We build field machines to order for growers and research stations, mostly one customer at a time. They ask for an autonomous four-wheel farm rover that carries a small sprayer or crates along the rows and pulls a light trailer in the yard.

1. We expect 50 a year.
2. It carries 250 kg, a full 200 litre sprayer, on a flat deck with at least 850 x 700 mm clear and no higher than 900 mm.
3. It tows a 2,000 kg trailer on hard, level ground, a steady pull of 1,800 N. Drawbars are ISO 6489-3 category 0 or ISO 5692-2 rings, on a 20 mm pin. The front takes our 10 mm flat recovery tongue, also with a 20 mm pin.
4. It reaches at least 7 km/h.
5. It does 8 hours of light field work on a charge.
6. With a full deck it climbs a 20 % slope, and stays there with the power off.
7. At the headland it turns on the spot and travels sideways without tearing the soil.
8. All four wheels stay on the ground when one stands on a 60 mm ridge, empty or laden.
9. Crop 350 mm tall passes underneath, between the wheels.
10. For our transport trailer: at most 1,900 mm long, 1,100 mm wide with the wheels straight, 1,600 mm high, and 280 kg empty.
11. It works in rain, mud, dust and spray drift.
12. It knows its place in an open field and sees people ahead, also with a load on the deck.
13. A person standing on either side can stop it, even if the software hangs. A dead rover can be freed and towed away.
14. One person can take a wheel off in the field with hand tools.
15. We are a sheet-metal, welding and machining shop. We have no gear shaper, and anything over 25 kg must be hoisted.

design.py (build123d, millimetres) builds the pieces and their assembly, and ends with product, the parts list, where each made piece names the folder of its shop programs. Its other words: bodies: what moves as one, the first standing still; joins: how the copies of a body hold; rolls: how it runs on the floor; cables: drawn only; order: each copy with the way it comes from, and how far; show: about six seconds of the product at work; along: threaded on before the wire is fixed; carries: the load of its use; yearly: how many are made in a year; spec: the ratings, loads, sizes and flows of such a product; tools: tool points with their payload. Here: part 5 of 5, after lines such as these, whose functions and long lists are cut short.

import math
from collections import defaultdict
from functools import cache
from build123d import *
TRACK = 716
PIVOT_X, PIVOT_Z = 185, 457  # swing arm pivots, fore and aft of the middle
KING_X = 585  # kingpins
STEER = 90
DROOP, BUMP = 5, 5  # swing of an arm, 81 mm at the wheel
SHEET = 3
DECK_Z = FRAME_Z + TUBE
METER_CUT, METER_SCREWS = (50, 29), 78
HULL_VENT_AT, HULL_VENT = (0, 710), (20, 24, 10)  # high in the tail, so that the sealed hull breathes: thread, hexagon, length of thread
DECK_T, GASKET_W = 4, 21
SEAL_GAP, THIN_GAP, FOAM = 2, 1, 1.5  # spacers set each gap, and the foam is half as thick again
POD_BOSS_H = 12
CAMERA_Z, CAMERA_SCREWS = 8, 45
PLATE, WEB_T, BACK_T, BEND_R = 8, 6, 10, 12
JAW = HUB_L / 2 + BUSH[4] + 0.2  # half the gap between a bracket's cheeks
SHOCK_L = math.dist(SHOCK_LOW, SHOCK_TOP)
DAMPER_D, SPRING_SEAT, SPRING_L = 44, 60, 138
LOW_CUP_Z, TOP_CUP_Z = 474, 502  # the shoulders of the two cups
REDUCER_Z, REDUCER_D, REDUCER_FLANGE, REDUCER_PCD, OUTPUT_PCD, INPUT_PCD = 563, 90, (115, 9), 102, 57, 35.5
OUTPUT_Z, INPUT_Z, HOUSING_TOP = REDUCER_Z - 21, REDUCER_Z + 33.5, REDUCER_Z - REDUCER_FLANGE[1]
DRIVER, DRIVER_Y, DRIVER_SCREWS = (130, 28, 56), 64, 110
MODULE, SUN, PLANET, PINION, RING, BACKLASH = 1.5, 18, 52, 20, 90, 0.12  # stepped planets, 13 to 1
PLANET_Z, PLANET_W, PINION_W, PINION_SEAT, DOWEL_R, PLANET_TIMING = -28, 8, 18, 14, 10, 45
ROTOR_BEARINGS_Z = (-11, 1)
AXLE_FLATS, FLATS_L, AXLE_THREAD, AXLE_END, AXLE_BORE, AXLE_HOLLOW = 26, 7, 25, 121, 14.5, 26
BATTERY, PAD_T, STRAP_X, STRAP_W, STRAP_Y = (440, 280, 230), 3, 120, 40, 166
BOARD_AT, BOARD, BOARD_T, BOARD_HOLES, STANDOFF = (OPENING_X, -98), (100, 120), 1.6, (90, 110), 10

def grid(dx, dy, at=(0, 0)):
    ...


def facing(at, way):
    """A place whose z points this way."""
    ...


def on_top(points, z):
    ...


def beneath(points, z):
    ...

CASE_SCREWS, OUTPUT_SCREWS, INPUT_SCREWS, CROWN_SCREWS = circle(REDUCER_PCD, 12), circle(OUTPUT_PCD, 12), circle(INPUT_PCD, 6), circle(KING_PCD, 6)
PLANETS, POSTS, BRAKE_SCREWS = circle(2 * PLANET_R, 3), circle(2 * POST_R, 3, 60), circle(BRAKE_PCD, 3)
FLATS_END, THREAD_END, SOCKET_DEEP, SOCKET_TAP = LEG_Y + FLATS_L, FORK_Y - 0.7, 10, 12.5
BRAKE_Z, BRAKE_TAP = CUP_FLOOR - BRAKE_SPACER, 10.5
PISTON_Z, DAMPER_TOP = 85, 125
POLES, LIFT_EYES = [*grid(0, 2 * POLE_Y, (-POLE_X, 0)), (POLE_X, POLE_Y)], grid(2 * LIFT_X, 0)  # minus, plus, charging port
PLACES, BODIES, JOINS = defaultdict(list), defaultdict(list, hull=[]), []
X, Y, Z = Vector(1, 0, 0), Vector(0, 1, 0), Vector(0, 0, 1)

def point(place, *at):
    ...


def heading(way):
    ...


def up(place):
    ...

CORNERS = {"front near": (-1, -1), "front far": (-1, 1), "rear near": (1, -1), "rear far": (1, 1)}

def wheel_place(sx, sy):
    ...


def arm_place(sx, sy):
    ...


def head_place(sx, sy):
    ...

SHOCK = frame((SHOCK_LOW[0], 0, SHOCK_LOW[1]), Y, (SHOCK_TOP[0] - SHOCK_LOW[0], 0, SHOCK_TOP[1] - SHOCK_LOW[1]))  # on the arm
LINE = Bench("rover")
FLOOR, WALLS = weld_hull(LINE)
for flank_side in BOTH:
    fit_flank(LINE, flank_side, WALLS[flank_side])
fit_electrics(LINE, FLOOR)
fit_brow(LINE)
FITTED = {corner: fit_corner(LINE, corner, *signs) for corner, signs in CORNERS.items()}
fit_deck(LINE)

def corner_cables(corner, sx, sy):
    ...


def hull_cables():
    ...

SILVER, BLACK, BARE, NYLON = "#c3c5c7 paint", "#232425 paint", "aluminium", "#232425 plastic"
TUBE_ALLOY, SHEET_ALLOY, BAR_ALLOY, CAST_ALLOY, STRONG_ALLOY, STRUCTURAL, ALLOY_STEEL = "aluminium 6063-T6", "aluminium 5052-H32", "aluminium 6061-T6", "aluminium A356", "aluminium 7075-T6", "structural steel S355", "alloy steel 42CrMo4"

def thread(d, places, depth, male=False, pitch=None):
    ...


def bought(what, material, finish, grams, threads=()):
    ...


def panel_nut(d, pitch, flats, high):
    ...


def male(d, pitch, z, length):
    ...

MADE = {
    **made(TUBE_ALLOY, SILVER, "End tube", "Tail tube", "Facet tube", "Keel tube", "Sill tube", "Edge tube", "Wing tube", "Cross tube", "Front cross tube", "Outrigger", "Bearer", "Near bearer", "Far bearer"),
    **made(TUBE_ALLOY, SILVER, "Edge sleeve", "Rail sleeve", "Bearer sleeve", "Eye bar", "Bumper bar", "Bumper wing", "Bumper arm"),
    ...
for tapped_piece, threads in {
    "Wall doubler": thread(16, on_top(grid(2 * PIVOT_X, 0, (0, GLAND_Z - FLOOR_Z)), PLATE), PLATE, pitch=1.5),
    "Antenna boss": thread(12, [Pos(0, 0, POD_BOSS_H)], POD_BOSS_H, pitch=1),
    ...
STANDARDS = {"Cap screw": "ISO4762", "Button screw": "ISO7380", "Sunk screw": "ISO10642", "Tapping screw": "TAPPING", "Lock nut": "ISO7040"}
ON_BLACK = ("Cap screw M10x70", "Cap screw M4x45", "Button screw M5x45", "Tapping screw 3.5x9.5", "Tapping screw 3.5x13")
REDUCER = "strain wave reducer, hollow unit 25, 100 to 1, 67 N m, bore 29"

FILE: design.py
STEERING_MOTOR = "frameless torque motor 85 x 13, bore 51, 48 V, 1.4 N m rated, 3.9 N m peak, 2400 rpm, Hall sensors"
WHEEL_MOTOR = "frameless torque motor 150 x 25, bore 98, 48 V, 9 N m rated, 25 N m peak, wound for 1400 rpm, Hall sensors and thermistor"
BRAKE = "slim spring-applied brake 93.5 x 19, 24 V 14 W, 12 N m"
CLIP = "P-clip 10 mm, band 12 wide, rubber-lined steel, M5"
DAMPER = "coil-over damper, 221 mm between 10 mm eyes, 45 mm stroke, threaded body"
STOP = "emergency stop button 22 mm, 36 mm head, twist release, two break contacts, IP65"
KEY_SWITCH = "battery isolator 60 V 150 A with red push-on handle"
ENCODER = "absolute magnetic ring encoder 50 mm, 17 bit, 5 V, IP67"
LAMP, DEPTH_CAMERA, STEREO_CAMERA, LIDAR = "LED work lamp 12 V 12 W, flush mount, IP67", "depth camera 120 degrees wide, USB 3, 5 V 3 W, IP65", "wide-base stereo camera 12 V 4 W, IP66", "dome lidar 360 degrees, 12 V 7 W, IP67"
BEARING_STEEL, SPRINGY = "bearing steel 100Cr6", {"flexible": True}
BOUGHT = {
    **{name: {"bought": f"{STANDARDS[kind]} {name[len(kind) + 1:]}", "finish": "blackened steel" if name in ON_BLACK else "zinc steel"} for name in PLACES for kind in STANDARDS if name.startswith(kind)},
    **{f"Bearing {size} {part} ring": {"bought": f"BEARING {size}"} for size in (6804, 6900) for part in ("inner", "outer")},
    **{f"Bearing 6908 {part} ring": bought("ball bearing 6908-2RS C3, 40 x 62 x 12", BEARING_STEEL, "ground steel", grams) for part, grams in (("inner", 40), ("outer", 72))},
    **{f"Taper bearing {part}": bought("taper roller bearing 32006, 30 x 55 x 17", BEARING_STEEL, "ground steel", grams) for part, grams in (("cup", 56), ("cone", 114))},
    "Standoff": {"bought": f"STANDOFF M3x{STANDOFF}"},
    "Gland": {"bought": "GLAND M16", "finish": "black plastic"},
    "Rivet nut": bought("closed-end countersunk rivet nut M5 x 17", "steel", "zinc steel", 2.6, thread(5, [Pos(0, 0, -5)], 11)),
    "Bonded seal M8": bought("bonded seal M8, 8.7 x 14 x 1, nitrile, 400 bar", "steel", "zinc steel", 0.55),
    "Bonded seal M6": bought("bonded seal M6, 6.7 x 11 x 1, nitrile, 400 bar", "steel", "zinc steel", 0.35),
    "Bonded seal M5": bought("bonded seal M5, 5.7 x 9 x 1, nitrile, 400 bar", "steel", "zinc steel", 0.2),
    "Bonded seal 3.5": bought("bonded seal for a 3.5 mm screw, 4.1 x 7.2 x 1, nitrile", "steel", "blackened steel", 0.15),
    "Lid washer": {"bought": "ISO7089 M5"},
    "Hatch spacer": bought("aluminium round spacer M5 x 2, plain, outside 12", BAR_ALLOY, BARE, 0.5),
    "Brake spacer": bought("aluminium round spacer M4 x 11, plain, outside 8", BAR_ALLOY, BARE, 1.1),
    "Clip band": bought(CLIP, "steel", "zinc steel", 5.4),
    "Clip liner": bought(CLIP, "rubber EPDM", "black rubber", 1.1),
    "Panel nut M22": panel_nut(22, 1, 26, 2.5),
    "Panel nut M20": panel_nut(20, 1.5, 24, 3),
    "Panel nut M16": panel_nut(16, 1, 19, 2.5),
    "Panel nut M6": panel_nut(6, 0.75, 8, 2),
    "Kingpin nut": bought("self-locking slotted nut M30x1.5", "steel", "steel", 43, thread(30, [Pos(0, 0, 7)], 7, pitch=1.5)),
    "Preload ring": bought("coil-over preload ring M44x1.5 with locking insert", BAR_ALLOY, BARE, 38, thread(DAMPER_D, [Pos(0, 0, 8)], 8, pitch=1.5)),
    "Axle nut": bought("self-locking slotted nut M25x1.5", "steel", "steel", 28, thread(AXLE_THREAD, [Pos(0, 0, 7)], 7, pitch=1.5)),
    "Pivot bolt": bought("shoulder screw 12 x 110, M10, ISO 7379, 12.9, zinc flake", "alloy steel 12.9", "zinc steel", 120, male(10, 1.5, 0.4 - 2 * (JAW + PLATE), 16)),
    "Spring pin": bought("slotted spring pin ISO 8752 3 x 12, heavy duty, 6.32 kN", "spring steel", "oiled spring steel", 0.4) | SPRINGY,
    "Pivot seal": {"bought": "ORING 30x2"},
    "Hub circlip": bought("shaft circlip DIN 471 45 x 1.75, groove 42.5 x 1.85", "spring steel", "blackened spring steel", 7.2) | SPRINGY,
    "Rotor circlip": bought("shaft circlip DIN 471 20 x 1.2, groove 19 x 1.3", "spring steel", "blackened spring steel", 1.3) | SPRINGY,
    "Clevis pin": bought("clevis pin ISO2341 B 20 x 80, 5 mm cross hole, zinc-plated", "free-cutting steel", "zinc steel", 222),
    "R-clip": bought("R-clip 4 mm, for 16 to 20 mm pin, DIN11024, zinc-plated", "spring steel", "zinc steel", 18) | SPRINGY,
    "Eye bolt": bought("eye bolt DIN580 M8, 140 kg, steel C15E, zinc-plated", "forged steel C15E", "zinc steel", 47, male(8, 1.25, 0, 13)),
    "Pivot bush": bought("flanged composite bush 20 x 23 x 21.5, flange 30", "steel-backed PTFE composite", "grey steel", 19.6),
    "Kingpin seal": bought("rotary shaft seal 40 x 62 x 7, type A, nbr", "rubber NBR", "black rubber", 19),
    "Hub seal": bought("rotary shaft seal 40 x 55 x 7, type A, nbr", "rubber NBR", "black rubber", 13),
    "Rotor seal": bought("rotary shaft seal 22 x 35 x 7, type A, nbr", "rubber NBR", "black rubber", 9),
    "Loom grommet": bought("rubber grommet for a 32 mm hole, 4 mm panel", "rubber EPDM", "black rubber", 4),
    "Cheek grommet": bought("rubber grommet for a 20 mm hole, 8 mm panel", "rubber EPDM", "black rubber", 3),
    "Bulkhead grommet": bought("rubber grommet for a 20 mm hole, 4 mm panel", "rubber EPDM", "black rubber", 2),
    "Brow grommet": bought("split sealing grommet for a 12 mm hole, 3 mm panel and a 5 mm cable", "rubber EPDM", "black rubber", 1),
    "Fork grommet": bought("oblong rubber sleeve grommet for a 21 x 26 hole, 10 mm long", "rubber EPDM", "black rubber", 1.6),
    "Kingpin bung": bought("split sealing insert for a 16 mm bore and four 5 mm cables", "rubber NBR", "black rubber", 1.7),
    "Motor grommet": bought("split sealing insert for an 8 mm hole and a 4.5 mm cable", "rubber NBR", "black rubber", 0.3),
    "Reader grommet": bought("split sealing insert for an 8 mm hole and a 3 mm cable", "rubber NBR", "black rubber", 0.3),
    "Spar grommet": bought("split sealing insert for a 16 mm hole, 25 mm long, for a 4 mm cable", "rubber EPDM", "black rubber", 7),
    "Twin grommet": bought("split sealing insert for a 16 mm hole, 25 mm long, for a 4 and a 6 mm cable", "rubber EPDM", "black rubber", 6),
    "Vent plug": bought("push-in membrane vent with a rubber body, for a 5 mm hole", "rubber EPDM", "black rubber", 0.2),
    "Tyre": bought("tubeless lug tyre 400 x 120 for a 10 inch rim, 4 ply", "rubber NR", "#262626 rubber", 2900),
    "Valve": bought("screw-in tyre valve M6 with cap", "brass", "nickel", 7, male(6, 1, 0, 8)),
    "Damper": bought(DAMPER, "steel", "blackened steel", 520, male(DAMPER_D, 1.5, 100, 70)),
    "Damper rod": bought(DAMPER, "steel", "chrome", 330),
    "Reducer": bought(REDUCER, "steel", "steel", 1428),
    "Reducer output": bought(REDUCER, "steel", "steel", 420, thread(4, on_top(OUTPUT_SCREWS, REDUCER_Z - OUTPUT_Z), 6)),
    "Reducer input": bought(REDUCER, "steel", "steel", 200, thread(3, beneath(INPUT_SCREWS, REDUCER_Z - INPUT_Z), 4.5)),
    "Steering stator": bought(STEERING_MOTOR, "electrical steel", "dark grey steel", 164),
    "Steering windings": bought(STEERING_MOTOR, "copper", "copper", 168),
    "Steering rotor": bought(STEERING_MOTOR, "steel and NdFeB magnets", "nickel", 120),
    "Wheel stator": bought(WHEEL_MOTOR, "electrical steel", "dark grey steel", 877),
    "Wheel windings": bought(WHEEL_MOTOR, "copper", "copper", 710),
    "Wheel rotor": bought(WHEEL_MOTOR, "steel and NdFeB magnets", "nickel", 603),
    "Brake": bought(BRAKE, "steel", "zinc steel", 700, thread(4, on_top(BRAKE_SCREWS, BRAKE_Z), BRAKE_TAP)),
    "Brake disc": bought(BRAKE, "steel with friction lining", "dark grey steel", 90),
    "Encoder ring": bought(ENCODER + ", magnet ring", "steel with bonded ferrite", "dark grey steel", 35),
    "Encoder reader": bought(ENCODER + ", read head", "aluminium", "black plastic", 8),
    "Servo driver": bought("potted CAN servo driver 48 V, 40 A rated, 60 A peak, with safe torque off, thermistor input and plugs, IP65", "aluminium", "black anodised aluminium", 380, thread(4, beneath(grid(DRIVER_SCREWS, 0), 0), 9)),
    "Wheel socket": bought("keyed hybrid socket M16x1.5, 3 x 60 A and 9 signal, IP67", "brass", "nickel", 25, male(16, 1.5, AXLE_END, SOCKET_DEEP)),
    "Wheel plug": bought("keyed hybrid elbow plug, 3 x 60 A and 9 signal, IP67", "PA6", "black plastic", 25),
    "Battery": bought("LiFePO4 battery 48 V 100 Ah with protection, thermistors, touch-proof sockets and two M8 lifting points, 150 A", "steel case", "dark grey paint", 40000, thread(8, on_top(LIFT_EYES, BATTERY[2]), 15)),
    "Battery plug": bought("keyed touch-proof battery elbow plug, 200 A", "PA6", "black plastic", 45),
    "Computer": bought("fanless navigation computer 12 V 25 W with CAN", "aluminium", "black anodised aluminium", 1100),
    "Converter": bought("DC-DC converter 48 V to 12 V, 15 A, with input fuse", "aluminium", BARE, 420),
    "Brake converter": bought("DC-DC converter 48 V to 24 V, 5 A, current limited", "aluminium", BARE, 330),
    "Brake chopper": bought("braking chopper with resistor, 57 V, 2 kW for 5 s", "aluminium", BARE, 600),
    "Safety relay": bought("two-channel safety relay 24 V, PL d, monitored reset and feedback loop, three 6 A contacts", "PA6", "#e0b020 plastic", 220),
    "Contactor": bought("DC contactor 60 V 200 A with precharge and mirror contact, coil 12 V 6 W", "PA6-GF30", "black plastic", 430),
    "Main fuse": bought("bolt-down fuse 58 V 150 A in its holder", "PA6-GF30", "black plastic", 110),
    "Small fuses": bought("blade fuse box 58 V with minus bar, ways of 7.5, 5 and 1 A", "PA6-GF30", "black plastic", 80),
    "Fuse block": bought("fuse block 58 V, five 40 A ways, minus bar and junction for CAN, brakes and safe torque off", "PA6-GF30", "black plastic", 520),
    "Isolator": bought(KEY_SWITCH, "PA6-GF30", "nickel", 150, male(22, 1, 14, 17)),
    "Lock-out plate": bought("padlock plate for a 22 mm battery isolator", "stainless steel 304", "stainless steel", 12),
    "Isolator key": bought(KEY_SWITCH, "PA6", "#c0222c plastic", 15),
    "Isolator cap": bought(KEY_SWITCH, "PA6", "black plastic", 6),
    "Battery meter": bought("battery meter 48 V with display, panel mount", "ABS", "black plastic", 45, thread(3, on_top(grid(METER_SCREWS, 0), -SHEET), 8)),
    "Push button": bought("panel push button 16 mm, momentary, IP67", "stainless steel", "dark grey steel", 16, male(16, 1, 0, 15)),
    "Charge socket": bought("charging socket 22 mm, 58 V 30 A, IP67", "PA6", "black plastic", 30, male(22, 1, 0, 14)),
    "Hull vent": bought("screw-in membrane vent M20x1.5 with O-ring, IP67, 4 l/min at 70 mbar", "PA6", "black plastic", 6, male(HULL_VENT[0], 1.5, 0, HULL_VENT[2])),
    "Release socket": bought("two-pole panel socket 22 mm with cap, 24 V 10 A, IP67", "PA6", "black plastic", 25, male(22, 1, 0, 14)),
    "Stop button": bought(STOP, "PA6", "black plastic", 25, male(22, 1, 0, 13)),
    "Stop button head": bought(STOP, "PA6", "#b0242a plastic", 14),
    "Stop button contacts": bought(STOP, "PA6", "black plastic", 35),
    "Lamp": bought(LAMP, "aluminium", BLACK, 380),
    "Lamp lens": bought(LAMP, "PC", "#3a3c38 plastic", 20),
    "Depth camera": bought(DEPTH_CAMERA, "aluminium", "#4a4c4e paint", 70, thread(3, beneath(grid(CAMERA_SCREWS, 0), 0), 7)),
    "Depth camera window": bought(DEPTH_CAMERA, "glass", "black plastic", 6),
    "Stereo camera": bought(STEREO_CAMERA, "aluminium", BLACK, 390),
    "Stereo window": bought(STEREO_CAMERA, "glass", "#55585a plastic", 1),
    "Lidar": bought(LIDAR, "aluminium", BLACK, 230),
    "Lidar dome": bought(LIDAR, "PC", "black plastic", 35),
    "Antenna": bought("RTK satellite antenna, M12x1 stud, IP67", "ASA", "black plastic", 60, male(12, 1, 0, POD_BOSS_H)),
    "Aerial": bought("whip aerial with elbow and M6x0.75 bulkhead", "stainless steel", "nickel", 12, thread(6, [facing((0, 0, 0), X)], 10, True, 0.75)),
    "Satellite receiver": bought("dual-antenna RTK receiver 5 V 2 W", "aluminium", BARE, 90),
    "Modem": bought("LTE and WLAN modem 5 V 4 W", "aluminium", BARE, 90),
    "Hub and radio": bought("sensor hub with hand-control receiver, 12 V in, 5 V out", "ABS", "black plastic", 25),
}


def hinge(name, base, body, at, axis, **more):
    return {"name": name, "type": "hinge", "on": base, "moves": body, "at": at, "axis": heading(axis), **more}


MOTION = defaultdict(list)
for corner, (sx, sy) in CORNERS.items():
    copies, c = FITTED[corner], corner + " "
    head, wheel, shock = head_place(sx, sy), wheel_place(sx, sy), arm_place(sx, sy) * SHOCK
    MOTION["joints"] += [
        hinge(c + "swing", "hull", c + "arm", [sx * PIVOT_X, sy * TRACK / 2, PIVOT_Z], Y * -sx, range=[-DROOP, BUMP], holds_by=[copies["spring"], copies["seat"]]),  # it settles where spring and load balance
        hinge(c + "shock eye", c + "arm", c + "damper", point(shock), Y),
        {"name": c + "shock", "type": "slide", "on": c + "damper", "moves": c + "damper rod", "at": point(shock, 0, 0, DAMPER_TOP), "axis": heading(up(shock))},
        hinge(c + "steering", c + "arm", c + "fork", point(head, 0, 0, LOW_CUP_Z), Z, range=[-STEER, STEER]),
        hinge(c + "steering rotor", c + "arm", c + "steering rotor", point(head, 0, 0, REDUCER_Z), Z),
        hinge(c + "wheel", c + "fork", c + "wheel", point(wheel), Y),
        hinge(c + "wheel rotor", c + "fork", c + "wheel rotor", point(wheel, 0, 0, ROTOR_BEARINGS_Z[1]), Y),
        *[hinge(f"{c}planet {k}", c + "fork", f"{c}planet {k}", point(wheel, x, y, PLANET_Z + PLANET_W / 2), Y) for k, (x, y) in enumerate(PLANETS, 1)],
    ]
    MOTION["loops"].append({"between": [c + "damper rod", "hull"], "at": point(shock, 0, 0, SHOCK_L), "axis": [0, 1, 0]})
    MOTION["stops"] += [{"joint": c + "swing", "at": end, "between": copies["damper"]} for end in (-DROOP, BUMP)]
    MOTION["springs"].append({"copy": copies["spring"], "from": [c + "damper", point(shock, 0, 0, SPRING_SEAT)], "to": [c + "damper rod", point(shock, 0, 0, SPRING_SEAT + SPRING_L)]})
    MOTION["couples"] += [
        {"follows": c + "steering rotor", "drive": c + "steering", "ratio": -100, "between": copies["reducer"], "unit": True},
        *[{"follows": f"{c}planet {k}", "drive": c + "wheel", "ratio": RING / PINION, "between": [pinion, copies["ring"]]} for k, pinion in enumerate(copies["pinions"], 1)],
        *[{"follows": c + "wheel rotor", "drive": f"{c}planet {k}", "ratio": -PLANET / SUN, "between": [copies["sun"], planet]} for k, planet in enumerate(copies["planets"], 1)],
    ]
    MOTION["drives"] += [
        {"joint": c + "steering", "by": copies["steering motor"], "rated": 67, "peak": 157, "speed": 90},  # what the reducer bears; the driver limits the motor to it
        {"joint": c + "wheel", "by": copies["wheel motor"], "rated": 112, "peak": 187, "speed": 645, "brake": True},  # 9 and 15 N m at the motor; 2240 N of steady pull in all, 8.1 km/h
    ]

ON_THE_SPOT = round(math.degrees(math.atan2(2 * KING_X, TRACK)))
DECK = ["Hatch-1", "Near strip-1", "Far strip-1"]


def every(joint, value):
    return {f"{corner} {joint}": value(*signs) for corner, signs in CORNERS.items()}


product = {
    "name": "Four-wheel farm rover",
    "yearly": 50,
    "pieces": MADE | BOUGHT,
    "bodies": dict(BODIES),
    "joins": JOINS,
    **MOTION,
    "rolls": {"along": [1, 0, 0], "wheels": [[f"{corner} wheel", copies["tyre"]] for corner, copies in FITTED.items()]},
    "tools": [{"on": "Hatch-1", "at": [100, 0, DECK_Z + SEAL_GAP + DECK_T], "payload_kg": 250}],
    "carries": [{"on": DECK, "newtons": 2450}],
    # 48 V traction, 150 A, in 35 mm2: battery > main fuse > isolator > contactor > fuse block > a 40 A way to each corner, and one to the chopper,
    #   which takes the motors' braking power when the contactor is open; minus bar back to the battery. The drivers draw 4 x (30 + 5) = 140 A at most.
    #   Each corner's 10 mm cable (2 x 6 mm2; pairs for CAN, safe torque off and the brake) ends on its wheel driver; a 6 mm link goes on to its steering driver.
    #   Wheel driver (30 A from the supply; 35 A rated and 58 A peak in the phases): three 6 mm2 cores and a signal cable for Hall sensors, thermistor and brake,
    #   through kingpin, guard, plug and axle. The brake's pair only passes through the driver.
    #   Steering driver (5 A from the supply; 16 A peak in the phases): motor and Hall sensors by one lead, the kingpin's encoder by another.
    # Small fuses, on a 70 mm link of 16 mm2 from the contactor's live stud: 7.5 A to the 12 V converter, 5 A to the 24 V one, 1 A to the battery meter.
    # 24 V, 5 A: brake converter > safety relay. Both contacts of both stop buttons, the contactor's mirror contact and the reset button go to this relay.
    #   One output breaks the contactor's coil, another the 24 V of all eight drivers' safe torque off and of the four brakes (2.3 A), whatever the software does.
    #   On the control board a relay passes that 24 V to the brakes. At rest it ties them to the release socket, where 24 V from outside frees a dead rover.
    #   A diode and a suppressor across the brakes' terminals take the coils' current when either relay opens.
    # 12 V, 15 A: converter > computer and control board.
    #   Control board: contactor coil through the safety relay, lamps, start button, CAN.
    #   Computer: front depth camera by USB; a trunk up the far leg to the hub in the top box, which serves the side cameras, stereo camera, lidar, receiver and modem.
    # The charging socket goes to the battery's own port.
    "cables": [*hull_cables(), *[c for corner, signs in CORNERS.items() for c in corner_cables(corner, *signs)]],
    "order": LINE.steps,
    "show": [
        {"light": True, "seconds": 0.3},
        {"move": {"roll": -700}, "seconds": 1.5},
        {"move": {"front near swing": BUMP, "rear far swing": BUMP}, "seconds": 0.5},
        {"move": every("swing", lambda sx, sy: BUMP * (sx != sy)), "seconds": 0.6},
        {"move": every("swing", lambda sx, sy: 0), "seconds": 0.4},
        {"move": every("steering", lambda sx, sy: -sx * sy * ON_THE_SPOT), "seconds": 0.9},
        {"move": every("steering", lambda sx, sy: STEER), "seconds": 1.7},
        {"move": every("steering", lambda sx, sy: 0), "seconds": 1},
        {"move": {"roll": 0}, "seconds": 1.5},
    ],
    "spec": {
        "grams": 216000,
        "volts": 48,
        "run_hours": 8,
        "loads": [{"on": "Upper jaw-1", "newtons": 1800, "way": [-1, 0, 0]}, {"on": "Clevis pin-1", "newtons": 1800, "way": [1, 0, 0]}],  # rolling resistance of a 2 t trailer
    },
}
